**Kick-off memo: seabed dredging machine for our harbour crews**

Our crews clear silt, packed sand and soft clay from harbour berths and intake basins. Divers and barge-mounted ladders are too slow under quays. We need a remotely operated underwater dredger on tracks that cuts the bed, sucks up the slurry and pumps it to the barge. We will build four a year for our own fleet.

**Work**
- Pump 400 m³/h of slurry and pass stones of 70 mm. A blocked intake must not damage anything.
- Cut a strip 3.5 m wide from one standing place, 2 m ahead of the tracks at track level.
- Give 12 kN at the cutter's edge.
- Carry the 250 kg of slurry in the working end in any position.
- Travel at 0.4 m/s and climb a 15° slipway in air. Mean ground pressure in air: 60 kPa at most.
- Work in seawater to 40 m, IP68.
- Hold position when the supply is cut.
- Cutting teeth must be changed on deck without welding.

**What it must fit**
- The barge's armoured umbilical: 50 mm over the armour, two three-phase circuits at 3000 V, a control feed and two fibres. Installed motor power is 120 kW.
- The discharge hose: DN200 PN10 flange, pointing up.
- A low-loader: 6.0 m long, 2.55 m wide, 3.6 m high.
- The quay crane: 12.5 t in air, on a four-leg sling with 70 mm shackle pins. The lifting points must bear twice the weight.

**Cost**
Aim for €450,000 a machine, with no tooling that four a year can't pay back.

**Shop and suppliers**
We have machining, sheet and plate work, welding and painting in house. Regular suppliers cover castings, forgings, mouldings, extrusions, gears, printed parts, rubber, springs, heat treatment, plating, circuit boards, hydraulics and subsea electrics.

# The design

**1. What the numbers ask**

- At 400 m³/h a 203 mm bore runs at 3.4 m/s, which should keep sand moving.
- I plan for 11 t, or 108 kN. A 15° slope takes 28 kN and rolling about 11 kN.
- The hardest cases are the cutter pushed sideways at full reach, the arm held out level, and a sling at twice the weight.

**2. Pump in the body, a jointed boom in front**

A pump at the cutter would shorten the suction line. Its motor alone weighs 950 kg; 3.4 m out it adds 32 kNm to a lift load of 64 kNm, more than the lift cylinder's 88. So the pump stays in the body and the boom carries the suction line.

A straight ladder has one reach at each depth, so the tracks would creep forward for every cut. I choose boom (1490 mm), arm (1230 mm) and a tilting head on a swinging bracket. With the boom some 27° under its top, the crown stands at track level about 2.5 m ahead of the tracks and 3.52 m from the swing axis. Swinging ±30° gives 2 × 3.52 × sin 30° = 3.5 m between centres, and over 4.1 m with the crown's width.

**3. Tracks from excavator parts**

Chains of 135 mm pitch, rollers, idlers and travel units are bought; frames, yokes, recoil springs and sprockets are made to suit. Shoes 400 mm wide on 2.67 m between wheel centres give 108 / (2 × 0.4 × 2.67) = 51 kPa.

Driving astern loads the idler with two chain pulls, 2 × 38.5 = 77 kN. The recoil spring is fitted 120 mm short at 655 N/mm: 79 kN, so the idler just stays put at rated torque; the spring order must guarantee over 77 kN.

**4. Two electric motors, one oil circuit**

Driving the dredge pump by oil would waste about a fifth of its power, and 120 kW is all there is. A 75 kW oil-filled motor therefore carries the impeller on its own shaft. A 45 kW motor drives a 112 cc load-sensing pump: 165 l/min at 1470 rpm for tracks, cutter and cylinders.

**5. What each axis needs and has**

Loads that include link weights are estimates.

| Axis | Needs | Has, rated |
|---|---|---|
| Each track | 39 kN / 2 × 0.208 m = 4 kNm | 8 kNm |
| Swing | 14.8 kN × 3.52 m = 52 kNm; stretched out, 12 kN × 4.3 m = 52 kNm | 57 kNm at the stroke's ends |
| Lift | about 64 kNm, stretched out furthest | 88 kNm |
| Fold | about 34 kNm | 35 kNm at its shortest lever |
| Tilt | about 29 kNm cutting | 35 kNm there, 26.5 at its weakest |
| Cutter | 12 kN × 0.44 m = 5.3 kNm | 6.5 kNm |

A slewing ring would turn further than the 60° needed. An 80 mm king pin in two bronze bushes does it. About 72 kNm over 286 mm between bushes is 250 kN, or 45 MPa on 80 × 70 mm; the bronze grade must be chosen for that. Boom, elbow and wrist use the same pin diameter and bush. Each hub has a wiper and a thrust washer, chosen at fitting, at both ends. The fold cylinders' 106 kN bend their 60 mm trunnions to 130 MPa.

**6. A crown that survives sand**

Five wear-steel blades and the nose disc carry 40 bought picks in spring sleeves, so teeth change with a puller. A 2.5 l radial piston motor turns the crown directly at 30 rpm; a fast motor would add a gearbox and its seals out there.

The 100 mm shaft runs in two taper roller bearings in their own oil, behind a metal face seal. With 14.8 kN sideways at the nose, 241 mm past the front bearing, and as much along the axis at the crown's edge, 14.8 × (0.241 + 0.44) = 10 kNm bend it to about 100 MPa.

**7. A slurry path for 70 mm stones**

Two bars divide the mouth: the middle gap is 80 mm wide, and the side gaps pass 76 mm. Behind them the volute's tongue stands 87 mm off the impeller. The duct passes under the cutter motor, so the motor stays out of the sand.

The 480 mm impeller at 980 rpm has a rim speed u of 24.6 m/s and gives some 31 m of head (u²/2g). At 400 m³/h, density 1.2 and 60% efficiency that takes 68 kW.

A cast casing needs patterns that four a year don't repay. I weld it from wear plate and face its seats afterwards. A vacuum valve on the suction spool opens at 0.6 bar if the mouth blocks.

**8. Oil where it can be, air where it must be**

Valve and termination boxes are filled with oil and held 0.5 bar over the sea, so thin plate will do. Electronics need a dry canister. At 50 m its 22 mm lid sees about 1.24 × 0.5 × 280² / 22² = 100 MPa before its holes are counted. Lid and flange are 316, because O-ring faces may not rust.

**9. Lifting and the umbilical**

The worst eye takes an estimated 92 kN at twice the weight. On its web alone, 92 kN × 385 mm over 30 × 170²/6 mm³ gives 245 MPa, below S355's yield of 345 at 30 mm. The sling's inward pull is still to be added. The umbilical's armour ends in a 100 kN grip inside a funnel, over the 2 × 48 = 96 kN that the tracks can pull at their peak, which must be confirmed, as only 4% is left. Its core runs on slack.

**10. Lines**

Hoses and cables run side by side over boom and arm through hoops. Arches behind the boom pay out as it swings. Each cylinder has its holding valve on the barrel, so a burst hose drops nothing.

**Making**

- Frames, deck, tower, boom, arm and head: S355 plate, laser-cut, and sawn hollow section, welded. Pivot bores are finished in line afterwards, so hubs carry stock.
- Back flanges of boom and arm, wrappers of tank and boxes, camera hood: cut flat, then rolled or folded, with bend radii to suit. The funnel is spun.
- Casing, impeller plates, duct, blades, pick holders and sprockets: 450 HB wear steel, kept to flat cuts, wide bends and sawn bar.
- Pins, trunnions and shaft: 42CrMo4, turned, ground and chromed; pins and trunnions are hardened.
- Bearing housing from S355 hollow bar; seal cover and carrier from 316; bushes from cored bronze.
- Gaskets from NBR sheet, rack from folded aluminium, recoil springs coiled to order, valve boards etched.
- Bought: cylinders, motors, valves, hoses, connectors, compensators, camera, lamps and 13 zinc anodes.
- Weldments are blasted and painted.

**Assembly and service**

1. Weld the undercarriage; fit idlers, rollers and travel units; close the chains.
2. Bolt on deck and tower; fit swing cylinders, bracket, boom and lift cylinder.
3. Build the dredge pump on its motor, shim its front gap to 1 mm, slide it in; add riser, power unit, tank, boxes and canister.
4. Bolt on the top, then the umbilical's grip.
5. Pin on arm and head; fit cutter drive, crown and picks.
6. Connect the lines, fill, bleed and test.

The impeller's eye is cleared through the vacuum valve's opening, and the canister's electronics lift out with its lid.

**Check against the brief**

- 400 m³/h: to be tested, once the discharge line's head is worked out against the 31 m.
- Stones of 70 mm: met, 76 mm at the tightest gap. Blocked intake: valve to be tested.
- Strip and reach: the axes give 4.1 m of width, 2.5 m ahead in the middle and 2.0 m at the ends; whether the slurry hoses follow to the ends is to be tested.
- 12 kN at the edge: met in the cutting pose, 6.5 / 0.44 = 14.8 kN. The tilt can't hold all of that near its weakest position, so cuts there must be lighter; if under 12 kN is left, it needs a larger cylinder.
- 250 kg of slurry: to be tested. The fold has almost no margin at its top: its load must be recalculated with weighed links, and larger cylinders fitted if it exceeds 35 kNm.
- 0.4 m/s: met, 0.5 m/s, but that takes 156 of 165 l/min, so the cutter can't run at full speed meanwhile.
- 15° slipway: pull met; stability to be worked out, then tested. Ground pressure: met, 51 kPa.
- 40 m and IP68: to be tested.
- Holding without supply: spring brakes and holding valves do it; the brakes are to be tested on the slipway.
- Teeth without welding: met.
- 120 kW: met, 75 + 45 kW. 3000 V: not shown; motors, terminations and plugs must be specified for it. Umbilical: met, 50 mm grip. DN200 PN10 flange: met, eight M20 on 295 mm, facing up.
- Low-loader: met, 5.3 × 2.34 × 3.22 m.
- 12.5 t: 11 t estimated, to be weighed. Shackle pins: met, 75 mm holes. Twice the weight: to be proof-loaded.
- €450,000: not costed, nor is the funnel's spinning form. Welded casing, bought track parts and cut plate serve it.

Weak spots:

- The cylinders can outrun the slurry hoses; only the controller stops them. Longer hoses or fixed stops are needed.
- Near the boom's top the swing is held to ±18°; the crews must say if that will do.
- At full swing a fold cylinder passes the canister with an estimated 14 mm. If play and weld tolerances add up to that, the canister must move.
- The crown has no anode and will rust as it wears.

design.py (build123d, millimetres) builds the pieces and their assembly, and ends with product, the parts list, where each made piece names the folder of its shop programs. Part 1 of 6:

FILE: design.py
"""Tracked underwater cutter suction dredging robot. x is forward, y is to its left, z is up."""
import functools
import math

from build123d import *


# ---------------------------------------------------------------- standard parts
PITCH = {3: 0.5, 4: 0.7, 6: 1, 8: 1.25, 10: 1.5, 12: 1.75, 16: 2, 20: 2.5, 24: 3}
HEXAGON = {6: (10, 4), 8: (13, 5.3), 10: (16, 6.4), 12: (18, 7.5), 16: (24, 10), 20: (30, 12.5), 24: (36, 15)}  # across flats, height of the head
NUT_H = {12: 10.8, 20: 18, 24: 21.5}
SUNK_HEAD_D, SCREW_PLUGS = 33.6, {12: (12, 17, 3, 13, 6), 20: (14, 25, 4, 19, 10)}  # ISO 10642 M16; DIN 910: length of thread, collar and its height, hexagon and its height
TAPER_PLUG = (10, 1, 8, 5, 4)  # DIN 906: thread, pitch, length, socket and its depth
CLEAR = {3: 3.4, 4: 4.5, 6: 6.6, 8: 9, 10: 11, 12: 13.5, 16: 17.5, 20: 22, 24: 26}
DN150 = dict(pipe=168, wall=7, flange=265, circle=225, bolts=8)  # EN 1092-1 PN6
DN200 = dict(pipe=219, wall=8, flange=340, circle=295, bolts=8)  # EN 1092-1 PN10
DN250 = dict(pipe=273, wall=8, flange=395, circle=350, bolts=12)  # EN 1092-1 PN10
FLANGE_T, GASKET_T, GASKET_FREE = 25, 2, 2.5  # a gasket is squeezed by a fifth
BONDED_SEAL, LOCK_WASHERS = (24, 16.7, 1.5), {8: (13.5, 8.7, 2.5), 16: (25.4, 17, 3.4), 24: (39, 25.3, 3.4)}
KEY_W, KEY_H, KEY_SUNK, KEY_SEAT, HUB_KEYWAY = 20, 12, 7.5, 70, 39.9  # DIN 6885 for a 70 mm shaft
PUMP_KEY_L, PUMP_SHAFT_D = 56, 80
SEAT_R = KEY_SEAT / 2 - 0.03  # the shaft under a keyed hub
PLAY, PRESS, GRIP = 0.08, 0.09, 0.15  # taken off a pin that runs; added to a bush that is pressed in; to a seal's cup or a spring sleeve
EDGE_BREAK, HAND_OPENING = 0.5, 150  # the chamfer on cut edges that a hand meets, and the least opening that gets it
SMALL_WAY, MEDIUM_WAY, LARGE_WAY = 22, 30, 44  # holes for lines
BUSHINGS, LUG_SHEET = {SMALL_WAY: 14, MEDIUM_WAY: 20, LARGE_WAY: 32}, 1.5  # the bore of each hole's sleeve; an earth lug

# ---------------------------------------------------------------- tracks
GAUGE, SHOE_W, LINK_PITCH, LINKS, SPROCKET_TEETH = 1900, 400, 135, 49, 19
CHAIN_R = LINK_PITCH / 2 / math.sin(2 * math.pi / SPROCKET_TEETH)  # a bush lies in every second gap
LINK_H, LINK_SPAN, CHAIN_BUSH, SHOE_H = 64, (30, 58), 38, 30
WHEEL_Z = CHAIN_R + LINK_H / 2 + SHOE_H
SPROCKET_X = -1316
IDLER_X = SPROCKET_X + LINK_PITCH * (LINKS - SPROCKET_TEETH / 2) / 2
SPROCKET_T, SPROCKET_TIP, SPROCKET_BORE, SPROCKET_CIRCLE, SPROCKET_BOLTS = 35, 218, 210, 250, 12
TRAVEL_PILOT, TRAVEL_CIRCLE, TRAVEL_BOLTS, TRAVEL_RATIO = 200, 236, 10, 53
IDLER_R = math.sqrt(CHAIN_R ** 2 - (LINK_PITCH / 2) ** 2) - LINK_H / 2 - 0.05
ROLLER_R, AXLE_D, AXLE_END_D, AXLE_SHIM_T = 65, 50, 80, 3
ROLLER_DROP = CHAIN_R - LINK_H / 2 - ROLLER_R - 0.05
TOP_ROLLERS_X, CHAIN_RISE, CHAIN_RAMP = (-410, 490), 20, 5.5  # two rollers lift the top run clear of the frame, over so many links
TOP_ROLLERS = [(x, WHEEL_Z + ROLLER_DROP + CHAIN_RISE) for x in TOP_ROLLERS_X]
ROLLERS = [*((x, WHEEL_Z - ROLLER_DROP) for x in range(-900, 901, 450)), *TOP_ROLLERS]
FRAME_IN, FRAME_T, FRAME_X, FRAME_Z = 115, 15, (-1080, 1440), (115, 420)  # track frame: half its inner width, plate, length, height
ROOF_L, ROOF_T, ROOF_GAP = 555, 8, 95  # a roof ends so far from a top roller's axle
ROOF_X = (TOP_ROLLERS_X[0] - ROOF_GAP - ROOF_L, TOP_ROLLERS_X[1] + ROOF_GAP)
FRAME_OUT = FRAME_IN + FRAME_T
MOTOR_PLATE_T, MOTOR_PLATE_R, MOTOR_PLATE_L, GUSSET_Z = 35, 160, 360, (255, 335)
TRAVEL_SEAT = MOTOR_PLATE_T - FRAME_OUT
YOKE_IN, YOKE_T, YOKE_H, BRIDGE_X, BRIDGE_T = 92, 20, 110, 1130, 25
GUIDE, GUIDE_L, GUIDE_X = 20, 260, 1155
# The recoil spring gives 655 N/mm: 79 kN as fitted, over twice the chain's rated pull, and 98 kN at its stop, where the wire bears 730 MPa.
RECOIL, SPRING_Z, SPRING_D, SPRING_WIRE, SPRING_L, SPRING_FREE, SPRING_COILS = 30, 316, 185, 37, 480, 600, 9
ADJUSTER_D, ADJUSTER_COLLAR, BULKHEAD_T = 108, 20, 30
BULKHEAD_X = BRIDGE_X - ADJUSTER_COLLAR - SPRING_L - BULKHEAD_T
TIE_ROD_END = ADJUSTER_COLLAR + SPRING_FREE + BULKHEAD_T + 30  # its nut goes on while the spring is still free
HATCH_AT, HATCH_L, HATCH_H, HATCH_T, HATCH_BOLTS = (550, 320), 160, 110, 4, 130
ANODE_AT, ANODE_D, ANODE_T = [(x, 290) for x in (-470, -270, 700, 880)], 150, 30
BRACKET_ANODE, BOOM_ANODE, ARM_ANODE, HEAD_ANODES, ANODE_STUD_L = (1030, 985), (1100, 80), (430, 250), [(-90, -1100), (-90, -730)], 45  # on the left of each link
BEAM, BEAM_WALL, BEAM_X, BEAM_Z, PEDESTAL_Y = 200, 10, (-700, 350), 295, 580
PAD_L, PAD_W, PAD_T, PAD_BOLTS = 330, 300, 25, (270, 200)

# ---------------------------------------------------------------- deck, tower and top
DECK_TOP, RAIL, RAIL_WALL, DECK_X, OUTER_Y, INNER_Y = 880, 100, 6, (-1030, 980), 1100, 680  # centre lines of the tubes
RAIL_Z, PAD_Z = DECK_TOP - RAIL / 2, DECK_TOP - RAIL - PAD_T
WING_X, CROSS_X, KEEL_Y = (-700, -20, 480), (-700, -400), 150
FLOOR_T, FLOOR_X, FLOOR_Y = 12, (-1000, 1015), (715, 1060)
FLOOR_TOP = DECK_TOP + FLOOR_T
POST, POST_WALL, POST_Y, POST_PITCH, POSTS, TOWER_X, TOWER_TOP = 80, 6, 670, 270, 5, -95, 2440
POST_X = [TOWER_X + POST_PITCH * (k - (POSTS - 1) / 2) for k in range(POSTS)]
POST_VENT_D, POST_VENT_Z, KNEE, KNEE_T = 30, 2275, 130, 10
DRAIN_D, DRAIN_Z = 20, 18  # every upright tube that floods drains just over its foot weld
TOWER_L, TOWER_W, CAP_T = POST_PITCH * (POSTS - 1) + POST, 2 * POST_Y + POST, 20
SLAT, SLAT_WALL, SLAT_Z = 40, 4, 1890  # the flat 80 x 40 rails
LEAD_CLEAT, LEAD_CLEAT_AT = (70, 80, 30), (25, 2040)  # the cleats on the right posts: depth, height and width; their front from a post's middle, and their height
SHELF_TOP, SHELF_T, SHELF_X, SHELF_POST_X = 1540, 20, (-1080, 345), (-1020, -20)
SHELF_Y = (OUTER_Y + RAIL / 2, POST_Y + POST / 2 + 5)
TOP_Z, TOP_T, TOP_X, TOP_L, TOP_W, TOP_HOLLOW, TOP_CORNER = 2835, 20, -50, 2440, 1400, 150, 80
BASE_Z, BASE_T, BASE_INSET, WEB_T = TOWER_TOP + CAP_T, 20, 20, 20
TOP_WEB_T, TOP_WEB_ROOT, TOP_WEB_TIP, TOP_WEB_R, CROSS_WEB_X = 30, 170, 100, 150, 525  # the arms under the eyes: plate, depth at root and tip, blend
WEB_Z = BASE_Z + BASE_T
TOP_BOLTS = [(TOWER_X + x, y) for x in (-440, -150, 150, 440) for y in (-530, 530)] + [(TOWER_X + x, y) for x in (-440, 440) for y in (-320, -110, 110, 320)]
EYE_SPAN, EYE_Y, EYE_Z, EYE_R, EYE_T, EYE_HOLE, CHEEK_D, CHEEK_T = 2080, 580, 2970, 110, 30, 75, 160, 8
EYE_PAD, EYE_PAD_T = (280, 90, 15), 10
COLLAR_D, COLLAR_MOUTH, COLLAR_T, COLLAR_TOP, SKIRT_D, SKIRT_T = 1030, 840, 20, 2900, 1010, 8
FUNNEL_T, FUNNEL_LIP, FUNNEL_FOOT, FUNNEL_BEND = 6, 300, 330, 15
FUNNEL_H = COLLAR_TOP - COLLAR_T - WEB_Z - FUNNEL_T
COLLAR_EYES = [(467 * math.cos(math.radians(a)), 467 * math.sin(math.radians(a))) for a in (48, 192)]
MAST_AT, MAST_D, MAST_WALL, MAST_H, MAST_FOOT, MAST_BOLTS = (-225, 630), 60, 4, 250, (220, 110, 10), 170
MAST_WAY_Z, MAST_WAY_ANGLE = 80, -63  # where the beacon's lead leaves the mast
LAMP_AT, LAMP_TURN = (-690, 150), 40
ARMOUR_AT, ARMOUR_POT, ARMOUR_FLANGE, ARMOUR_CIRCLE = (10, -175), (80, 140), (180, 27), 140  # the umbilical's grip: diameters and lengths
UMBILICAL_D, CORE_D, STIFFENER = 50, 32, (100, 260)  # over and under the armour; the stiffener's foot and length
SOCKET_AT, SOCKET_CIRCLE, SOCKET_T, SOCKET_H, SOCKET_PLATE_T, UMBILICAL_PLUG = (40, 545, 1750), 108, 15, 130, 15, (64, 58, 110)  # the plug's nose and its grip's length
LAMP_WAY, BEACON_WAY = (-350, 60), (-300, 170)  # cable holes
BOSS_D, BOSS_T = 60, 25  # a welded boss, tapped M24

# ---------------------------------------------------------------- tank, boxes, power unit and canister
TANK_X, TANK_STEP_X, TANK_Y, TANK_W, TANK_H, TANK_STEP_H, TANK_T = (-1040, -50), -700, -960, 340, 530, 250, 6
TANK_FLOOR_T, TANK_FOOT = 10, 38
TANK_BOLTS = [(x, TANK_Y + y) for x in (TANK_X[0] - 20, TANK_X[1] + 20) for y in (-110, 110)]
SUCTION_AT, RETURNS_AT, DRAINS_AT = (-340, -885), [(-175, -950), (-160, -860)], [(-250, -1025), (-130, -1025), (-450, -885)]
RESERVOIR_PORT, TANK_RELIEF_AT, TANK_FRAMES_X, TANK_FRAME = (-920, -900), (-870, 170), (-590, -255), (50, 8)  # a frame's depth and plate
TANK_PORTS = {70: [SUCTION_AT], 42: [*RETURNS_AT, RESERVOIR_PORT], 30: DRAINS_AT}
MANHOLE_D, MANHOLE_BORE, MANHOLE_CIRCLE, MANHOLE_BOLTS, MANHOLE_RING_T, MANHOLE_T = 305, 220, 270, 16, 15, 8
MANHOLE_TOP_X, MANHOLE_SIDE = -440, (-400, 1760)
GUARD_X, GUARD_R, GUARD_ROD, GUARD_H = -870, 135, 14, 350
PLUG_BOSS, PLUG_WAY, TANK_BLEEDS, BOX_BLEED, BOX_DRAIN = (28, 12, 12), 14, [(-125, -125), (-205, 140)], (80, 0), (70, 35)  # air is let out at the top of tank and boxes, and oil at a box's foot
BOX_L, BOX_W, BOX_H, BOX_T, BOX_RIM, BOX_FLANGE_T, BOX_BASE_T, BOX_STAND = 320, 300, 260, 5, 35, 12, 25, (260, 75, 10)
BOX_WINDOW, BANK_BOLTS, BANK_T, PORT_PITCH, PORT_DROP, PORT_NUT_H = (250, 230, 20), (270, 250), 40, (50, 46), 54, 22
PORT_NUTS = {6: 13, 8: 17, 10: 17, 14: 19, 16: 22, 20: 27, 22: 30, 26: 36, 28: 32, 32: 36, 36: 41}  # across the flats of a line's nut or gland, by its diameter
PORTS = [  # of each box: the line's diameter, its column from the rear and its row from the inner side
    {"sense": (10, 0, 0), "pressure": (36, 0, 1), "return": (36, 0, 3), "drain": (20, 0, 4), "swing 1": (16, 1, 0), "swing 2": (16, 1, 1), "swing 3": (16, 1, 2), "swing 4": (16, 1, 3),
     "suction": (8, 2, 0), "left fold 1": (16, 2, 1), "left fold 2": (16, 2, 3), "right fold 1": (16, 3, 0), "right fold 2": (16, 3, 1), "tilt 1": (16, 3, 2), "tilt 2": (16, 3, 3), "lead": (16, 3, 4),
     "cutter 1": (32, 4, 0), "cutter drain": (20, 4, 1), "cutter 2": (32, 4, 2), "lift 2": (20, 4, 3), "lift 1": (20, 4, 4)},
    {**{f"{hand} {name}": (d, column, row) for column, hand in enumerate(("left", "right")) for row, (name, d) in enumerate({"speed": 8, "astern": 28, "drain": 14, "ahead": 28}.items())},
     "sense": (10, 2, 0), "drain": (20, 2, 1), "return": (36, 3, 0), "pressure": (36, 4, 1), "lead": (16, 4, 3)},
    {"umbilical": (CORE_D, 0, 0), "pump motor": (26, 0, 2), "power motor": (22, 0, 4), "feed": (16, 1, 1), "earth": (6, 4, 1), "oil": (10, 4, 3)}]
BOXES = [(190, -935, SHELF_TOP), (-350, 900, FLOOR_TOP), (220, 900, FLOOR_TOP)]  # boom valves; travel valves and terminations
COMPENSATORS_AT = [(600, 970), (700, 805), (800, 970)]  # for the terminations, the dredge pump's seal and the cutter's bearings
RESERVOIRS_AT, RESERVOIR_FEET, REAR_FLOOR = [(-860, 890), (-865, 330)], (160, 160), (390, 320, 10)  # for the tank and for the two electric motors
EARTH_AT, LID_EARTH_AT = (480, 790), (-120, 40)
HPU_AT, HPU_D, HPU_L, HPU_FEET = (-560, -885, 1110), 330, 570, [(x, y) for x in (-330, -50) for y in (-110, 110)]
OIL_PUMP_L, OIL_PUMP_FLANGE_T = 285, 25
HPU_FLANGE_D, OIL_PUMP_CIRCLE, HPU_SPIGOT, HPU_RING, OIL_PUMP_SHAFT = 350, 300, (250, 5), 267, (45, 60)  # IEC 60072 flange FF300 with an O-ring; the shaft is DIN 5480 W45
REGULATOR, REGULATOR_AT = (60, 80, 60), (130, 0, 225)  # the pump's load-sensing regulator with its shuttle valve
CAN_AT, CAN_D, CAN_WALL, CAN_TOP, CAN_PLATE_T, CAN_FLANGE_D, CAN_MOUTH, LID_T = (735, -895), 540, 8, 1600, 25, 590, 460, 22
CAN_FLANGE_T, FACING = 28, (2, 1.5)  # the flange is faced after welding, and the lid on both sides
CAN_CIRCLE, CAN_BOLTS, CAN_FEET = 560, 20, [(x, y) for x in (-260, 260) for y in (-145, 145)]
O_RINGS, O_CORD, O_GROOVE = (480, 510), 5.3, (7, 4.1)  # mean diameters; the groove's width and depth
PLUG_CIRCLE, PLUGS, PLUG_H, FEED_PLUG, DEPTH_AT = 390, 12, 140, 5, (-110, -50)
RACK_W, RACK_H, RACK_T, RACK_LIP, RACK_BOLTS = 300, 560, 3, 100, [(x, y) for x in (28, 82) for y in (-125, 125)]
BOARD_L, BOARD_W, BOARD_T, BOARD_HOLES, BOARD_Z, STANDOFF_H = 160, 100, 1.6, (150, 90), (-140, -300), 12
RACK_UNITS = {"Power supply": (-470, (225, 124, 41), (150, 50)), "Computer": (-300, (130, 140, 55), (110, 120)), "Heading unit": (-140, (90, 80, 45), (70, 60))}  # height, size, screws

PUMP_AT, VOLUTE_W, VOLUTE_T, CASING_T, OUTLET_Y, OUTLET_Z, OUTLET_W, OUTLET_BORE = (-50, -180, 1500), 160, 20, 22, 280, 450, 200, 180
SEAT_STOCK, MOTOR_SEAT_D, COVER_SEAT_D = 3, 390, 630  # so much is faced off every face that sets the impeller's gap
VOLUTE, TONGUE_Y, TONGUE_ANGLE = [(OUTLET_Y + OUTLET_W / 2, OUTLET_Z, 0), (12, 0, -368), (-5, -20, -350), (-20, 0, -335), (0, 15, -320)], 285, 24  # the tongue stands 87 off the impeller
COVER_D, COVER_BORE, COVER_CIRCLE, COVER_BOLTS, CASING_RING, WEAR_T = 620, 500, 555, 12, 595, 22
WEAR_SHIM_T, WEAR_CIRCLE, WEAR_BOLTS, LINER_T, EXPELLER, EXPELLERS, BACK_GAP = 2, 380, 4, 15, (165, 20, 8), 6, 4
HAND_AT, HAND_FOOT, HAND_TOP, HAND_FLANGE_T = 145, 70, 160, 20  # the neck: along the spool, and its ends from the spool's axis
VACUUM_VALVE, SUCTION_GAUGE_AT, SUCTION_GAUGE_L = (186, 240), 175, 80
IMPELLER_D, SHROUD_T, VANE_W, VANE_T, VANES, IMPELLER_HUB, HUB_NECK_D = 480, 12, 106, 12, 3, (120, 62), 110
EYE_D, SHAFT_CAP_D = 215, 90  # 89 is clear between them
VANE = [(105, -25, 0), (0, 85, 150), (95, 208, 0)]
PUMP_MOTOR_D, PUMP_MOTOR_L, PUMP_MOTOR_FOOT, PUMP_MOTOR_CIRCLE, PUMP_PILOT, NOSE_RING = 480, 1070, 260, 300, 160, 350
PUMP_SEAL_D, PUMP_SEAL_L, BARRIER_D, BARRIER_Z = 130, 95, 220, (15, 60)  # the oil chamber round the seal lies so far behind the motor's face
BED_X, BED_W, BED_T, BED_BOLTS = (-1080, -350), 560, 20, [(x, y) for x in (-930, -500) for y in (-215, 215)]
SPOOL_L, SUCTION_R, ELBOW_ANGLE, RISER_L = 245, 305, 60, 490
BELLOWS_L, BELLOWS_D, BELLOWS_FACE, BELLOWS_FLANGE_T = 130, 254, (266, 3), 22  # the rubber joint under the riser
STEADY_D, STEADY_T, STEADY_CIRCLE, STEADY_BOLTS, STEADY_PLAY, RISER_COLLAR = 460, 20, 410, 8, 3, (280, 15)
HOSE_D, HOSE_END_L = 260, 60

SWING_X, SWING_RANGE = 600, (-30, 30)
FOOT, BOOM_L, BOOM_ANGLE, LIFT_RANGE = (900, 1100), 1490, 65, (-60, 0)
ARM_L, ARM_ANGLE, FOLD_RANGE = 1230, -48, (-20, 70)
HEAD_PIN, HEAD_ANGLE, TILT_RANGE = (385, -1255), -64.5, (-60, 0)  # the pin in the head's own x and z
PIN_D, PIN_END, PIN_SCREWS, KEEPER_T, KEEPER_ANGLE = 80, 22, 34, 10, 32  # a keeper's screws lie on a circle so much larger than the pin
BUSH_D, BUSH_L, BUSH_FLANGE, BUSH_GAP, HUB_D = 90, 70, 120, 12, 145  # the gap is from a hub's end to its fork, as welded
SPOT_FACE, THRUST_WASHER, END_PLAY = (130, 2), (125, PIN_D + 1, 4), 0.5
PIVOT_SEAL, GREASE_GROOVE = (95, 4), (6, 1.5)  # a wiper's outside and width; a groove's width and depth
KING_Z, KING_LUG_T, KING_LUG_R, KING_X, KING_W = (870, 1250), 40, 90, 350, 400  # between the lugs
BRACKET_IN, BRACKET_T, BRACKET_BACK, BRACKET_BOTTOM, BRACKET_TOP, WEB_PLATE_T = 307, 30, 730, 730, 1390, 25
BRACKET_RIB_X, BRACKET_RIB_W, BRACKET_RIB_T, BRACKET_GUSSET_Z, BRACKET_GUSSET_L = 815, 45, 15, 880, 290
SWING_Z, SWING_BASE, SWING_ROD, SWING_GAP, LUG_R, ANCHOR_WALL_T = 960, (TOWER_X, 545), (680, 250), 64, 60, 20
LIFT_BASE, LIFT_ROD, LIFT_GAP, LUG_T = (1190, 770), (1050, -160), 84, 25  # the rod's eye is in the boom's own x and z
BRACKET_BEAM_AT, BRACKET_BEAM_D, BRACKET_BEAM_WALL = (1000, 815), 152, 20
BOOM_OUT, BOOM_T, FORK_IN, FLANGE_PLATE_T, BOOM_EAR, BOOM_FOOT_R, BOOM_BELLY, BOOM_WALL_X = 290, 15, 177, 12, 190, 125, -60, 1180
BOOM_HUMP, BOOM_KEEL = (900, -140, 400), (960, -20, 200)
FOLD_BASE, FOLD_ROD, FOLD_Y, TRUNNION_D, TRUNNION_L = (520, 125), (880, 225), 350, 60, 52
TRUNNION_TUBE_D, TRUNNION_ROOT_D = 110, 130  # the arm's tube swells toward its side plates
ACCESS_D, ACCESS_AT = 100, (LIFT_ROD[0], LIFT_ROD[1] + 15)  # for the lift cylinder's pin, its screws and the boring bar
ARM_OUT, ARM_T, ARM_END_R, ARM_BELLY, ARM_LOBE, ARM_BACK = 160, 15, 125, -85, (-255, 235, 150), [(340, 60, 300), (870, 210, 115)]
HOOP_ROD, HOOP_H, HOOPS_X = 12, 60, ((980, 1120), (60, 260))  # on the boom and on the arm
CLEAT, BOOM_CLEATS, ARM_CLEAT, SIDE_PAD_D, SIDE_PAD_AT = (25, 110, 6), [(710, 155), (995, 140)], (640, 205), 60, (860, 45)
TILT_BASE, TILT_ROD, TILT_GAP, TILT_WEB_T = (670, -2), (262, -1395), 74, 20  # in the arm's and in the head's x and z
CYLINDERS = {  # bore, rod, barrel, pin, width of the eyes
    "Swing": (100, 56, 116, 50, 60), "Lift": (125, 70, 146, 60, 80), "Fold": (80, 50, 96, TRUNNION_D, 50), "Tilt": (125, 56, 146, 55, 70)}

# ---------------------------------------------------------------- head and cutter: z runs to the tip from the crown's ring, x to the belly
TUBE_D, TUBE_WALL, BULKHEAD_Z, HEAD_TOP, HEAD_FRONT, HEAD_BACK, HEAD_T, CHEEK_IN, CHEEK_PLATE_T = 540, 12, -620, -1290, -200, 200, 12, 180, 20
BACK_D, BACK_T, BACK_Z, BACK_CIRCLE, BACK_BOLTS = 700, 25, -10, 580, 12
DUCT_X, DUCT_W, DUCT_T, DUCT_KNEE, RAMP_ANGLE, MOUTH_W, MOUTH_BAR = 158, 300, 8, -300, 30, 80, 20  # the suction duct under the motor
FLOOD_D, FLOOD_HOLES, VENT_HOLE = 25, [(140, -190), (140, 190)], (-230, 0)  # the motor's room fills with clear water
COUPLING_Z, SPIGOT_L, RIBBED_L, RIBBED_D, ELBOW_R, BAND_W = -1385, 130, 965, (320, 245), 400, 45
BEAD_D, BEAD_AT, COUPLING_LUG = 5, 85, (80, 65, 12, 24)  # a wire round each spigot, from the hose's end; a lug's width, drop, plate and hole
TOP_WAYS = {LARGE_WAY: [(168, -142), (168, 142)], MEDIUM_WAY: [(180, 88)], SMALL_WAY: [(180, -88)]}  # the cutter's hoses, drain and bearing oil
BULKHEAD_WAYS = {LARGE_WAY: [(-162, -142), (-162, 142)], MEDIUM_WAY: [(-165, 80)], SMALL_WAY: [(-165, -80)]}
CHEEK_RIBS, CHEEK_RIB_H = {"Long rib": (255, (130, -980), -20), "Short rib": (135, (8, -900), -14)}, 25  # length, middle, lean
HEAD_PLUGS, HEAD_PLUG_ANGLE = (-230, -330, -430), 235
HOOD_X, HOOD_Z, HOOD_T, CAGE_ROD, CAGE_Z = -480, (-1460, -1170), 5, 12, -1000
INSULATOR = (41, 3)  # across the flats of its collar, and its height
CARTRIDGE_D, CARTRIDGE_L, CARTRIDGE_FLANGE, CARTRIDGE_CIRCLE, CARTRIDGE_PILOT, SEAL_CIRCLE = 205, 225, 280, 245, 160, 180
BEARING, BEARING_Z, ABUTMENTS = (100, 150, 32), (0, 195), (112, 134)  # ISO 355, 32020 X, and its shoulders on shaft and housing
FACE_SEAL, FACE_SEAL_SEAT, FACE_SEAL_GAP = (109, 127, 32), 141, 3  # a metal face seal, as in track drives
SEAT_RAMP, RING_RAMP, SEAT_LIP, TORIC, TORIC_Z = 10, 15, 0.4, (131, 9.5), 9.5  # degrees; the rubber ring's mean diameter and cord, and its place behind the lapped face
SEAL_COVER_T, SEAL_NOSE, CARRIER_D, LABYRINTH = 20, (153, 15), 168, (1, 7)  # the labyrinth's gap and overlap
SHIM_T, COVER_RING, CARRIER_RING, COVER_GLAND, MOTOR_RING, MOTOR_GLAND = 0.5, (150, 3.55), (99, 3.55), (2.8, 4.8), (146, 7), 5.5  # O-rings: bore and cord, and their glands
PORT_THREAD, BLEED_SLANT, BLEED_DEEP, BLEED_WAY = 11, 7, 38, (4, 78)  # the bearing chamber's M10x1 ports
SHAFT_Z, SHAFT_TAIL, HUB_PILOT, CROWN_CAP_D, SHAFT_CAP_T = (-125, 393), -5, 30, 130, 15
SPLINE_D, SPLINE_MODULE, SPLINE_TEETH, SPLINE_ANGLE, SPLINE_BACKLASH = 95, 2.5, 36, 30, 0.1  # DIN 5480 W and N 95 x 2.5 x 36
SPLINE_BORE, SPLINE_ROOT, SPLINE_L = SPLINE_D - 2 * SPLINE_MODULE, SPLINE_D - 2.4 * SPLINE_MODULE, (80, 55)  # lengths in the motor and in the crown
RELIEF_D, RELIEF_W, RELIEF_R = 88, 26, 3  # the splines run out in a rounded groove
RING_D, RING_BORE, RING_T, CROWN_HUB_D, CROWN_HUB_Z, CROWN_DISC_D = 730, 620, 40, 170, 280, 340
BLADES, BLADE_T, BLADE_W, BLADE_R, BLADE_RISE, BLADE_BEND, BLADE_TIP, BLADE_DRIFT = 5, 25, 130, 322, 95, 235, 35, 150
CROWN_Z = RING_T + BLADE_RISE + BLADE_BEND + 2 * BLADE_T
PICK_LEAN, PICK_SHANK, HOLDER_D, HOLDER_L, PICK_L = 60, 25, 48, 65, 80  # the points meet the ground at some 50 degrees to their path
PICK_START, PICK_PITCH, BLADE_PICKS = 26, 58, 7  # along a blade; each blade's row is shifted by fifths of the pitch, so that every pick has its own line
NOSE_PICK_R, NOSE_PICK_TURNS = 125, (-8, 6, 20, 32, 44)  # on the disc, each turned so far toward the axis

SIDES = (-1, 1)  # right, left


# ================================================================ shapes that many pieces share
def circle_of(d, count, start=0.5):
    """Points on a bolt circle; start is in pitches from the x axis."""
    return [(d / 2 * math.cos(math.tau * (k + start) / count), d / 2 * math.sin(math.tau * (k + start) / count)) for k in range(count)]


def corners_of(length, width, at=(0, 0)):
    return [(at[0] + i * length / 2, at[1] + j * width / 2) for i in SIDES for j in SIDES]


def tangents(circles):
    """The straights of a line that runs round circles (x, y, r): r > 0 turns left, r < 0 right, 0 is a corner."""
    out = []
    for (x0, y0, r0), (x1, y1, r1) in zip(circles, circles[1:]):
        way = math.atan2(y1 - y0, x1 - x0) - math.asin((r1 - r0) / math.hypot(x1 - x0, y1 - y0))
        right = Vector(math.sin(way), -math.cos(way))
        out.append((Vector(x0, y0) + right * r0, Vector(x1, y1) + right * r1))
    return out


def edges_round(circles, closed=False):
    runs = tangents([*circles, circles[0]] if closed else circles)
    arcs = [Edge.make_tangent_arc(b, b - a, c) for (a, b), (c, _) in zip(runs, runs[1:] + runs[:closed]) if (c - b).length > 1e-6]
    return [Edge.make_line(a, b) for a, b in runs] + arcs


def outline(*circles):
    """A face bounded by a line round these corners (x, y) and circles (x, y, r), anticlockwise."""
    return Face(Wire(edges_round([(*c, 0)[:3] for c in circles], closed=True)))


def oblong(x0, x1, y0, y1, r=0):
    return outline((x0 + r, y0 + r, r), (x1 - r, y0 + r, r), (x1 - r, y1 - r, r), (x0 + r, y1 - r, r))


def centred(length, width, r=0, at=(0, 0)):
    return oblong(at[0] - length / 2, at[0] + length / 2, at[1] - width / 2, at[1] + width / 2, r)


def disc(d):
    return Face(Wire.make_circle(d / 2))


def plate(face, t, holes=None, windows=()):
    """A flat piece on z = 0; holes: {diameter: points}."""
    with BuildPart() as part:
        extrude(face, amount=t, dir=(0, 0, 1))
        for d, points in (holes or {}).items():
            with Locations(*points):
                Hole(d / 2)
        for window in windows:
            extrude(window, amount=t, dir=(0, 0, 1), mode=Mode.SUBTRACT)
    return part.part


def ring(d, bore, t, holes=None):
    return plate(disc(d), t, {bore: [(0, 0)], **(holes or {})})


def deburred(body, faces=Plane.XY):
    """The rim and the windows of a cut piece are broken on both faces, for the hand and so that the paint holds."""
    with BuildPart() as part:
        add(body)
        rims = [wire for face in part.faces().filter_by(faces) for wire in face.wires() if wire.length > math.pi * HAND_OPENING]
        chamfer([edge for rim in rims for edge in rim.edges()], EDGE_BREAK)
    return part.part


def strip(line, t, width, holes=()):
    """A folded or rolled strip: one face runs round these circles in x and z, the metal lies to its left. holes: (d, point on that face, way)."""
    inner = [(x, z, r - t) for x, z, r in line]
    ends = [Edge.make_line(tangents(line)[k][k], tangents(inner)[k][k]) for k in (0, -1)]
    section = Plane.XZ * Face(Wire(edges_round(line) + edges_round(inner) + ends))
    with BuildPart() as part:
        extrude(section, amount=width / 2, both=True)
        for d, point, way in holes:
            with Locations(aim(point, way)):
                Cylinder(d / 2, 2 * t + 2, mode=Mode.SUBTRACT)
    return part.part


def box_tube(w, h, wall, length, start=0, end=0):
    """Hollow section along z; start and end are mitres."""
    with BuildPart() as part:
        with BuildSketch(Plane.XY.offset(-w)):
            RectangleRounded(w, h, 1.5 * wall)
            RectangleRounded(w - 2 * wall, h - 2 * wall, wall / 2, mode=Mode.SUBTRACT)
        extrude(amount=length + 2 * w)
        split(bisect_by=Plane.XY.rotated((0, -start, 0)), keep=Keep.TOP)
        split(bisect_by=Plane(Pos(0, 0, length) * Rot(0, -end, 0)), keep=Keep.BOTTOM)
    return part.part


def turned(*profile):
    """Revolved about z from points (radius, z)."""
    with BuildPart() as part:
        with BuildSketch(Plane.XZ):
            Polygon(*profile, align=None)
        revolve(axis=Axis.Z)
    return part.part


def pipe(d, wall, length):
    return ring(d, d - 2 * wall, length)


@functools.cache
def tapped(d, deep):
    """The room of a blind tapped hole, from z = 0 down: thread, tap drill and its point."""
    core, floor = (d - PITCH[d]) / 2, deep + 2 * PITCH[d]
    return turned((0, 0), (0, -floor - 0.6 * core), (core, -floor), (core, -deep), (d / 2, -deep), (d / 2, 0))


def with_taps(body, d, deep, places):
    hole = tapped(d, deep)
    with BuildPart() as part:
        add(body)
        with Locations(*places):
            add(hole, mode=Mode.SUBTRACT)
    return part.part


def pin_screws(d, at=(0, 0)):
    """Where the two M10 screws of a pin's keeper go."""
    r, angle = (d + PIN_SCREWS) / 2, math.radians(KEEPER_ANGLE)
    return [(at[0] + s * r * math.sin(angle), at[1] + r * math.cos(angle)) for s in SIDES]


def pin_holes(*pins):
    """Reamed bores (d, centre) of a lug, with the tapped holes for each pin's keeper."""
    return {**{d: [c for e, c in pins if e == d] for d, _ in pins}, 10: [p for d, c in pins for p in pin_screws(d, c)]}


def sleeve(d, bore, length):
    """A boss that is bored after welding, with a lead-in at each end."""
    return turned((bore / 2 + 1, 0), (d / 2, 0), (d / 2, length), (bore / 2 + 1, length), (bore / 2, length - 1), (bore / 2, 1))


def spot_faced(body, at, z):
    """A thrust washer's seat in a fork, cut square to the bore after welding"""
    with BuildPart() as part:
        add(body)
        with Locations((*at, z)):
            Cylinder(SPOT_FACE[0] / 2, 2 * SPOT_FACE[1], mode=Mode.SUBTRACT)
    return part.part


def drilled(tube, wall, holes):
    """Holes through one wall of a tube; holes: {diameter: places}."""
    with BuildPart() as part:
        add(tube)
        for d, places in holes.items():
            with Locations(*places):
                Hole(d / 2, 2 * wall)
    return part.part


def bent_rod(d, line):
    """A rod whose centre runs round these circles in x and y."""
    path = Wire(edges_round(line))
    a, b = tangents(line)[0]
    with BuildPart() as part:
        with BuildSketch(Plane(a, z_dir=b - a)):
            Circle(d / 2)
        sweep(path=path)
    return part.part


# ================================================================ places
UP, DOWN, AHEAD, BACK, LEFT, RIGHT = (0, 0, 1), (0, 0, -1), (1, 0, 0), (-1, 0, 0), (0, 1, 0), (0, -1, 0)


def aim(point, way, x=None):
    """A piece's z along way, and its x along x."""
    return Location(Plane(point, x_dir=x or (LEFT if abs(Vector(way).normalized().X) > 0.999 else Vector(AHEAD) - Vector(way).normalized() * Vector(way).normalized().X), z_dir=way))


def side(y, t, x=0, z=0):
    """A plate drawn in x and z, with its middle at y."""
    return Pos(x, y + t / 2, z) * Rot(90, 0, 0)


def outward(s, point, y):
    """On the right (s = -1) or the left, at (x, z), y from the middle, with z pointing out."""
    return aim((point[0], s * y, point[1]), (0, s, 0))


def each(places, points, z=0, flip=False):
    return [place * Pos(x, y, z) * Rot(180 * flip, 0, 0) for place in places for x, y in points]


def spot(frame, x, z, y=0):
    return (frame * Pos(x, y, z)).position


def way_of(frame, way):
    return tuple(round(v, 5) for v in (frame * Pos(*way)).position - frame.position)


BOOM = Pos(FOOT[0], 0, FOOT[1]) * Rot(0, -BOOM_ANGLE, 0)
ARM = Pos(spot(BOOM, BOOM_L, 0)) * Rot(0, -ARM_ANGLE, 0)
WRIST = Pos(spot(ARM, ARM_L, 0)) * Rot(0, 90 - HEAD_ANGLE, 0)
HEAD = WRIST * Pos(-HEAD_PIN[0], 0, -HEAD_PIN[1])
PUMP = aim(PUMP_AT, AHEAD)  # z along the shaft, x to the left, y up
WORLD = Location()


def swung(point, about, axis, angle):
    return (point - about).rotate(Axis((0, 0, 0), axis), angle) + about


def cylinder_layout(base, rod, about, axis, limits):
    """A cylinder from base to rod, whose rod's eye turns about an axis: its length as posed, closed length and stroke."""
    lengths = [(swung(rod, about, axis, a) - base).length for a in limits]
    closed = 5 * math.floor(min(lengths) / 5 - 0.2)
    return dict(posed=(rod - base).length, closed=closed, stroke=5 * math.ceil(max(lengths) / 5 + 0.2) - closed)


EYES = {  # base and rod eye of each cylinder
    "Swing": [(Vector(SWING_BASE[0], s * SWING_BASE[1], SWING_Z), Vector(SWING_ROD[0], s * SWING_ROD[1], SWING_Z)) for s in SIDES],
    "Lift": [(spot(WORLD, *LIFT_BASE), spot(BOOM, *LIFT_ROD))],
    "Fold": [(spot(BOOM, *FOLD_BASE, s * FOLD_Y), spot(ARM, *FOLD_ROD, s * FOLD_Y)) for s in SIDES],
    "Tilt": [(spot(ARM, *TILT_BASE), spot(HEAD, *TILT_ROD))]}
AXES = {"Swing": (Vector(SWING_X, 0, SWING_Z), UP, SWING_RANGE), "Lift": (BOOM.position, RIGHT, LIFT_RANGE), "Fold": (ARM.position, RIGHT, FOLD_RANGE), "Tilt": (WRIST.position, RIGHT, TILT_RANGE)}
STROKES = {name: cylinder_layout(*EYES[name][0], *AXES[name]) for name in CYLINDERS}


# ================================================================ standard parts
@functools.cache
def make_bolt(d, length):
    flats, high = HEXAGON[d]
    with BuildPart() as bolt:
        with BuildSketch():
            RegularPolygon(flats / 2, 6, major_radius=False)
        extrude(amount=high)
        with BuildSketch():
            Circle(d / 2)
        extrude(amount=-length)
    return bolt.part


def make_cap_screw(d, length):
    head = {3: 5.5, 4: 7}[d]
    with BuildPart() as screw:
        Cylinder(head / 2, d, align=(Align.CENTER, Align.CENTER, Align.MIN))
        Cylinder(d / 2, length, align=(Align.CENTER, Align.CENTER, Align.MAX))
        with BuildSketch(Plane.XY.offset(d)):
            RegularPolygon((d + 2) / 4, 6, major_radius=False)
        extrude(amount=-0.55 * d, mode=Mode.SUBTRACT)
    return screw.part


def make_casing_bolt():
    body = turned((0, -60), (8, -60), (8, 8 - SUNK_HEAD_D / 2), (SUNK_HEAD_D / 2, 0), (0, 0))
    with BuildPart() as screw:
        add(body)
        with BuildSketch():
            RegularPolygon(5, 6, major_radius=False)
        extrude(amount=-4.8, mode=Mode.SUBTRACT)
    return screw.part


def make_nut(d):
    with BuildPart() as nut:
        with BuildSketch():
            RegularPolygon(HEXAGON[d][0] / 2, 6, major_radius=False)
            Circle(d / 2, mode=Mode.SUBTRACT)
        extrude(amount=NUT_H[d])
    return nut.part


def make_key(length):
    with BuildPart() as key:
        with BuildSketch():
            SlotOverall(length, KEY_W)
        extrude(amount=KEY_H)
    return key.part


GREASE_NIPPLE_D = 10  # thread, major diameter
GREASE_NIPPLE_DEEP = 5.5  # length of the thread
GREASE_NIPPLE_AF = 11  # hexagon, across flats
GREASE_NIPPLE_BODY = 3  # height of the hexagon
GREASE_NIPPLE_ANGLE = 0  # the head's lean from the thread's axis
GREASE_NIPPLE_Z = 3  # height at which the head's axis leaves the thread's
GREASE_NIPPLE_OUT = 0  # along the head's axis to its foot
GREASE_NIPPLE_HEAD = 6.5  # diameter of the head's bead, which the coupler grips


def make_grease_nipple_nipple():
    lean = math.radians(GREASE_NIPPLE_ANGLE)
    along = (math.sin(lean), 0, math.cos(lean))
    with BuildPart() as nipple:
        Cylinder(GREASE_NIPPLE_D / 2, GREASE_NIPPLE_DEEP, align=(Align.CENTER, Align.CENTER, Align.MAX))
        chamfer(nipple.edges().group_by(Axis.Z)[0], 0.6)
        with BuildSketch():
            RegularPolygon(GREASE_NIPPLE_AF / 2, 6, major_radius=False, rotation=30)  # a flat faces +x
        extrude(amount=GREASE_NIPPLE_BODY)
        with BuildSketch(Plane(origin=(0, 0, GREASE_NIPPLE_Z), x_dir=(along[2], 0, -along[0]), z_dir=(0, -1, 0))):  # half the head
            f = GREASE_NIPPLE_OUT
            Polygon((0, 0), (3, 0), (3, f), (2.45, f + 1.4), (2.45, f + 2.8), (GREASE_NIPPLE_HEAD / 2, f + 3.8), (GREASE_NIPPLE_HEAD / 2, f + 4.9), (1.6, f + 7.5), (0, f + 7.5), align=None)
        revolve(axis=Axis((0, 0, GREASE_NIPPLE_Z), along))
        with Locations(Plane(origin=(0, 0, GREASE_NIPPLE_Z), x_dir=(along[2], 0, -along[0]), z_dir=along).offset(GREASE_NIPPLE_OUT + 7.5)):
            Cylinder(1, 1, mode=Mode.SUBTRACT)
            with Locations((0, 0, -0.9)):
                Sphere(0.9)  # the ball that closes it
        with Locations((0, 0, -GREASE_NIPPLE_DEEP)):
            Cylinder(1.25, GREASE_NIPPLE_DEEP + GREASE_NIPPLE_Z, align=(Align.CENTER, Align.CENTER, Align.MIN), mode=Mode.SUBTRACT)
    return nipple.part


def make_chamber_plug():
    """Its taper thread seals in the port, and is drawn straight"""
    d, _, length, flats, deep = TAPER_PLUG
    with BuildPart() as plug:
        Cylinder(d / 2, length, align=(Align.CENTER, Align.CENTER, Align.MAX))
        with BuildSketch():
            RegularPolygon(flats / 2, 6, major_radius=False)
        extrude(amount=-deep, mode=Mode.SUBTRACT)
    return plug.part


def make_eye_bolt():
    shank = turned((0, -19), (8, -19), (8, 0), (17.5, 0), (17.5, 6), (10, 12), (0, 12))
    with BuildPart() as eye:
        with Locations(Pos(0, 0, 31) * Rot(90, 0, 0)):
            Torus(24.5, 7)
        add(shank)
    return eye.part


def make_o_ring(d, cord=O_CORD):
    with BuildPart() as seal:
        Torus(d / 2, cord / 2)
    return seal.part


def make_bonded_seal():
    return ring(*BONDED_SEAL)


def make_lock_washer(d):
    return ring(*LOCK_WASHERS[d])


def screw_plug(d):
    length, collar, collar_h, flats, high = SCREW_PLUGS[d]
    body = turned((0, -length), (d / 2, -length), (d / 2, 0), (collar / 2, 0), (collar / 2, collar_h), (0, collar_h))
    with BuildPart() as plug:
        add(body)
        with BuildSketch(Plane.XY.offset(collar_h)):
            RegularPolygon(flats / 2, 6, major_radius=False)
        extrude(amount=high)
    return plug.part


def make_head_plug():
    return screw_plug(20)


def make_oil_plug():
    return screw_plug(PLUG_BOSS[1])


def make_bushing(hole):
    """A split rubber sleeve that guards a line from the edge of its hole."""
    r, bore = hole / 2, BUSHINGS[hole] / 2
    return turned((bore, -20), (r - 1, -20), (r + 0.3, -17), (r + 0.3, 0), (r + 3, 0), (r + 3, 4), (bore, 4))


def make_earth_lug():
    return plate(outline((0, 0, 8), (30, -4), (30, 4)), LUG_SHEET, {8.4: [(0, 0)]})


def make_standoff():
    with BuildPart() as standoff:
        with BuildSketch():
            RegularPolygon(2.75, 6, major_radius=False)
        extrude(amount=STANDOFF_H)
        Cylinder(1.5, 6, align=(Align.CENTER, Align.CENTER, Align.MAX))
        with Locations((0, 0, STANDOFF_H)):
            Hole(1.5, 8)
    return standoff.part


def make_anode():
    return turned((CLEAR[12] / 2, 0), (ANODE_D / 2, 0), (ANODE_D / 2 - 12, ANODE_T), (CLEAR[12] / 2, ANODE_T))


def make_anode_stud():
    return plate(disc(12), ANODE_STUD_L)


# ================================================================ undercarriage
def chain_links():
    """The middle of each link, from the top of the sprocket forward; y points out of the loop."""
    run, wrap, pins = (IDLER_X - SPROCKET_X) / LINK_PITCH, SPROCKET_TEETH / 4, []
    for k in range(LINKS):
        back, s = divmod(k, run + wrap)
        rise = 0 if back else CHAIN_RISE * min(1, s / CHAIN_RAMP, (run - s) / CHAIN_RAMP)
        pin = Vector(s * LINK_PITCH, CHAIN_R + rise) if s < run else Vector(run * LINK_PITCH, 0) + Vector(0, CHAIN_R).rotate(Axis.Z, -(s - run) * 180 / wrap)
        pins.append(Vector(run * LINK_PITCH, 0) - pin if back else pin)
    return pins, [Location((p + q) / 2, (0, 0, math.degrees(math.atan2(q.Y - p.Y, q.X - p.X)))) for p, q in zip(pins, pins[1:] + pins[:1])]


def make_track():
    pins, links = chain_links()
    base, top = LINK_H / 2, LINK_H / 2 + SHOE_H
    rib = [(63, base), (63, base + 10), (53, top), (15, top), (7, base + 14)]  # two on each shoe
    with BuildPart() as track:
        with BuildSketch(Plane.XY.offset(LINK_SPAN[0]), Plane.XY.offset(-LINK_SPAN[1])):
            with Locations(*links):
                Polygon((-94, -12), (-68, -base), (68, -base), (94, -12), (94, 12), (60, base), (-60, base), (-94, 12), align=None)
        extrude(amount=LINK_SPAN[1] - LINK_SPAN[0])
        with Locations(*pins):
            Cylinder(CHAIN_BUSH / 2, 2 * LINK_SPAN[0])
        with BuildSketch():
            with Locations(*links):
                Polygon(*rib, *((-x, y) for x, y in reversed(rib)), align=None)
        extrude(amount=SHOE_W / 2, both=True)
    return track.part


def make_sprocket():
    gap = outline((0, CHAIN_R, CHAIN_BUSH / 2 + 0.3), (42, SPROCKET_TIP + 25), (-42, SPROCKET_TIP + 25))
    gaps = [Rot(0, 0, 360 * k / SPROCKET_TEETH) * gap for k in range(SPROCKET_TEETH)]
    return plate(disc(2 * SPROCKET_TIP), SPROCKET_T, {SPROCKET_BORE: [(0, 0)], CLEAR[16]: circle_of(SPROCKET_CIRCLE, SPROCKET_BOLTS)}, gaps)


def make_travel_motor():
    """The fixed part of a travel unit: brake, piston motor and spindle. z points out from the middle of the track"""
    seat, pilot = TRAVEL_SEAT, TRAVEL_PILOT / 2 - 0.05
    body = turned((0, -250), (80, -250), (80, -215), (97, -215), (97, -FRAME_OUT), (pilot, -FRAME_OUT), (pilot, seat), (135, seat), (135, -72), (118, -72), (118, -60),
                  (75, -60), (75, 20), (85, 20), (85, 60), (16, 60), (16, -90), (55, -90), (55, -200), (0, -200))
    return plate_holes(body, 16, circle_of(TRAVEL_CIRCLE, TRAVEL_BOLTS), seat, 23)

def make_travel_rotor():
    """Cylinder block and first sun gear"""
    return turned((0, -199.8), (54, -199.8), (54, -90.2), (15.95, -90.2), (15.95, 61), (24, 61), (24, 120), (0, 120))


def make_travel_hub():
    """Ring gear, sprocket flange and cover with its oil plugs."""
    seat, pilot = -SPROCKET_T / 2, SPROCKET_BORE / 2 - 0.05
    body = turned((75.05, -59.8), (104, -59.8), (104, -42), (140, -42), (140, seat), (pilot, seat), (pilot, 20), (103, 20), (103, 140), (98, 150), (0, 150),
                  (0, 120.5), (24.5, 120.5), (24.5, 60.2), (85.5, 60.2), (85.5, 19.8), (75.05, 19.8))
    with BuildPart() as hub:
        add(body)
        with BuildSketch(Plane.XY.offset(150)):
            with PolarLocations(84, 12):
                RegularPolygon(8, 6)
            with Locations((0, 0), (0, -52)):
                RegularPolygon(12, 6)
        extrude(amount=6)
    return plate_holes(hub.part, 16, circle_of(SPROCKET_CIRCLE, SPROCKET_BOLTS), -42, 24.5)


def plate_holes(body, d, points, z, length):
    """Plain holes along z in a bought unit, from z up."""
    with BuildPart() as part:
        add(body)
        with BuildSketch(Plane.XY.offset(z)):
            with Locations(*points):
                Circle(d / 2)
        extrude(amount=length, mode=Mode.SUBTRACT)
    return part.part


def mirrored(half):
    return [*half, *((r, -z) for r, z in reversed(half))]


def axle(half):
    return turned(*mirrored([(0, 35 - half), (10, 35 - half), (10, -half), (AXLE_END_D / 2, -half), (AXLE_END_D / 2, -78.2), (AXLE_D / 2 - 0.05, -78.2)]))


def make_axle_shim():
    """A pack at each end of an axle, made up at fitting from 0 to 6 thick to fill the welded fork"""
    return ring(AXLE_END_D, CLEAR[20], AXLE_SHIM_T)


def make_roller_axle():
    return axle(FRAME_IN - AXLE_SHIM_T)


def make_roller_shell():
    return turned(*mirrored([(AXLE_D / 2, -78), (80, -78), (80, -68), (ROLLER_R, -61), (ROLLER_R, -26), (54, -20)]))


def make_idler_axle():
    return axle(YOKE_IN - AXLE_SHIM_T)


def make_idler_wheel():
    return turned(*mirrored([(AXLE_D / 2, -78), (55, -78), (60, -22), (130, -22), (140, -60), (IDLER_R, -60), (IDLER_R, -27), (177, -22)]))


def track_side(x0, holes, windows=()):
    x1, (z0, z1) = FRAME_X[1], FRAME_Z
    ears = [corner for x, z in reversed(TOP_ROLLERS) for corner in ((x + AXLE_END_D, z1), (x, z, AXLE_END_D / 2), (x - AXLE_END_D, z1))]
    face = outline((x0, z0), (x1 - 60, z0 + 60, 60), (x1, WHEEL_Z - 25), (IDLER_X - RECOIL - 5, WHEEL_Z, -25), (x1, WHEEL_Z + 25), (x1 - 60, z1 - 60, 60), *ears, (x0, z1))
    return plate(face, FRAME_T, {CLEAR[20]: ROLLERS, **holes}, windows)


def hatch_bolts(at):
    return [(at[0] + s * HATCH_BOLTS / 2, at[1]) for s in SIDES]


def make_outer_track_plate():
    return deburred(track_side(FRAME_X[0], {10: hatch_bolts(HATCH_AT)}, [centred(90, 70, 15, HATCH_AT)]))


def make_inner_track_plate():
    return deburred(track_side(SPROCKET_X + MOTOR_PLATE_L, {12: ANODE_AT}))


def make_track_hatch():
    return plate(centred(HATCH_L, HATCH_H, 8), HATCH_T, {CLEAR[10]: hatch_bolts((0, 0))})


def make_track_roof():
    return plate(oblong(0, ROOF_L, -FRAME_IN, FRAME_IN), ROOF_T)


def make_middle_roof():
    return plate(oblong(TOP_ROLLERS_X[0] + ROOF_GAP, TOP_ROLLERS_X[1] - ROOF_GAP, -FRAME_IN, FRAME_IN), ROOF_T)


def make_motor_plate():
    face = outline((0, 0, MOTOR_PLATE_R), (MOTOR_PLATE_L, -135), (MOTOR_PLATE_L, 105))
    return plate(face, MOTOR_PLATE_T, {TRAVEL_PILOT: [(0, 0)], CLEAR[16]: circle_of(TRAVEL_CIRCLE, TRAVEL_BOLTS)})


def make_motor_gusset():
    half = (FRAME_IN - TRAVEL_SEAT) / 2
    return plate(oblong(FRAME_X[0], SPROCKET_X + MOTOR_PLATE_L, -half, half), FRAME_T)


def make_track_rib():
    """Takes a cross beam's moment over to the outer plate."""
    return plate(oblong(-FRAME_IN, FRAME_IN, BEAM_Z - BEAM / 2, FRAME_Z[1] - ROOF_T), FRAME_T)


def make_spring_bulkhead():
    return plate(oblong(-FRAME_IN, FRAME_IN, -SPRING_D / 2 - 10, FRAME_Z[1] - ROOF_T - SPRING_Z), BULKHEAD_T, {25: [(0, 0)]})


def make_yoke_guide():
    return plate(centred(GUIDE, GUIDE), GUIDE_L)


def make_yoke_arm():
    return plate(oblong(BRIDGE_X + BRIDGE_T - IDLER_X, 60, -YOKE_H / 2, YOKE_H / 2), YOKE_T, {CLEAR[20]: [(0, 0)]})


def make_yoke_bridge():
    wide, low, step = YOKE_IN + YOKE_T, WHEEL_Z - SPRING_Z - YOKE_H / 2, WHEEL_Z - SPRING_Z + YOKE_H / 2
    return plate(outline((-wide, low), (wide, low), (wide, step), (88, step), (60, 80), (-60, 80), (-88, step), (-wide, step)), BRIDGE_T, {24: [(0, 0)]})


def make_track_adjuster():
    """A grease cylinder with a tie rod; its barrel ends the recoil. z points back from the yoke"""
    r, barrel = ADJUSTER_D / 2, ADJUSTER_COLLAR + SPRING_L - RECOIL
    return turned((0, -24), (12, -24), (12, 0), (SPRING_D / 2, 0), (SPRING_D / 2, ADJUSTER_COLLAR), (r, ADJUSTER_COLLAR), (r, barrel), (12, barrel), (12, TIE_ROD_END), (0, TIE_ROD_END))


def make_recoil_spring():
    return pipe(SPRING_D, SPRING_WIRE, SPRING_L)


# length of each sawn hollow section: w, h, wall, length and mitres
TUBES = {
    "Cross beam": (BEAM, BEAM, BEAM_WALL, GAUGE - 2 * (FRAME_IN + FRAME_T)),
    "Pedestal": (BEAM, BEAM, BEAM_WALL, PAD_Z - PAD_T - BEAM_Z - BEAM / 2),
    "Outer rail": (RAIL, RAIL, RAIL_WALL, DECK_X[1] - DECK_X[0], -45, 45),
    "Rear rail": (RAIL, RAIL, RAIL_WALL, 2 * OUTER_Y, -45, 45),
    "Front rail": (RAIL, RAIL, RAIL_WALL, OUTER_Y - INNER_Y + RAIL / 2, 0, 45),
    "Inner rail": (RAIL, RAIL, RAIL_WALL, DECK_X[1] - DECK_X[0] - RAIL),
    "Wing tube": (RAIL, RAIL, RAIL_WALL, OUTER_Y - INNER_Y - RAIL),
    "Cross tube": (RAIL, RAIL, RAIL_WALL, 2 * INNER_Y - RAIL),
    "King beam": (BEAM, RAIL, 16, 2 * INNER_Y - RAIL),
    "Keel tube": (RAIL, RAIL, RAIL_WALL, KING_X - BEAM / 2 - CROSS_X[1] - RAIL / 2),
    "King post": (BEAM, KING_W, 12, KING_Z[1] - DECK_TOP),
    "Tower post": (POST, POST, POST_WALL, TOWER_TOP - POST - DECK_TOP),
    "Tower side tube": (POST, POST, POST_WALL, TOWER_L),
    "Tower end tube": (POST, POST, POST_WALL, TOWER_W - 2 * POST),
    "Tower slat": (SLAT, POST, SLAT_WALL, 2 * POST_PITCH + POST / 2),
    "Shelf post": (POST, POST, POST_WALL, SHELF_TOP - SHELF_T - SLAT - DECK_TOP),
    "Shelf rail": (POST, SLAT, SLAT_WALL, SHELF_X[1] - SHELF_X[0]),
    "Bed post": (POST, POST, POST_WALL, PUMP_AT[2] - PUMP_MOTOR_FOOT - BED_T - DECK_TOP)}


POST_VENT = aim((POST / 2, 0, POST_VENT_Z - DECK_TOP), AHEAD)
TUBE_HOLES = {
    "Pedestal": {DRAIN_D: [aim((-BEAM / 2, 0, DRAIN_Z), BACK)]},
    "King post": {DRAIN_D: [outward(s, (0, DRAIN_Z), KING_W / 2) for s in SIDES]},
    "Tower post": {POST_VENT_D: [POST_VENT], DRAIN_D: [aim((POST / 2, 0, DRAIN_Z), AHEAD)]}}


def drained_tube(name):
    """It floods and empties through its holes, by which its bore is also coated and rinsed."""
    return drilled(box_tube(*TUBES[name]), TUBES[name][2], TUBE_HOLES[name])


def make_cross_beam():
    return box_tube(*TUBES["Cross beam"])


def make_pedestal():
    return drained_tube("Pedestal")


def make_pedestal_pad():
    return plate(centred(PAD_L, PAD_W, 20), PAD_T, {CLEAR[20]: corners_of(*PAD_BOLTS), 60: [(0, 0)]})
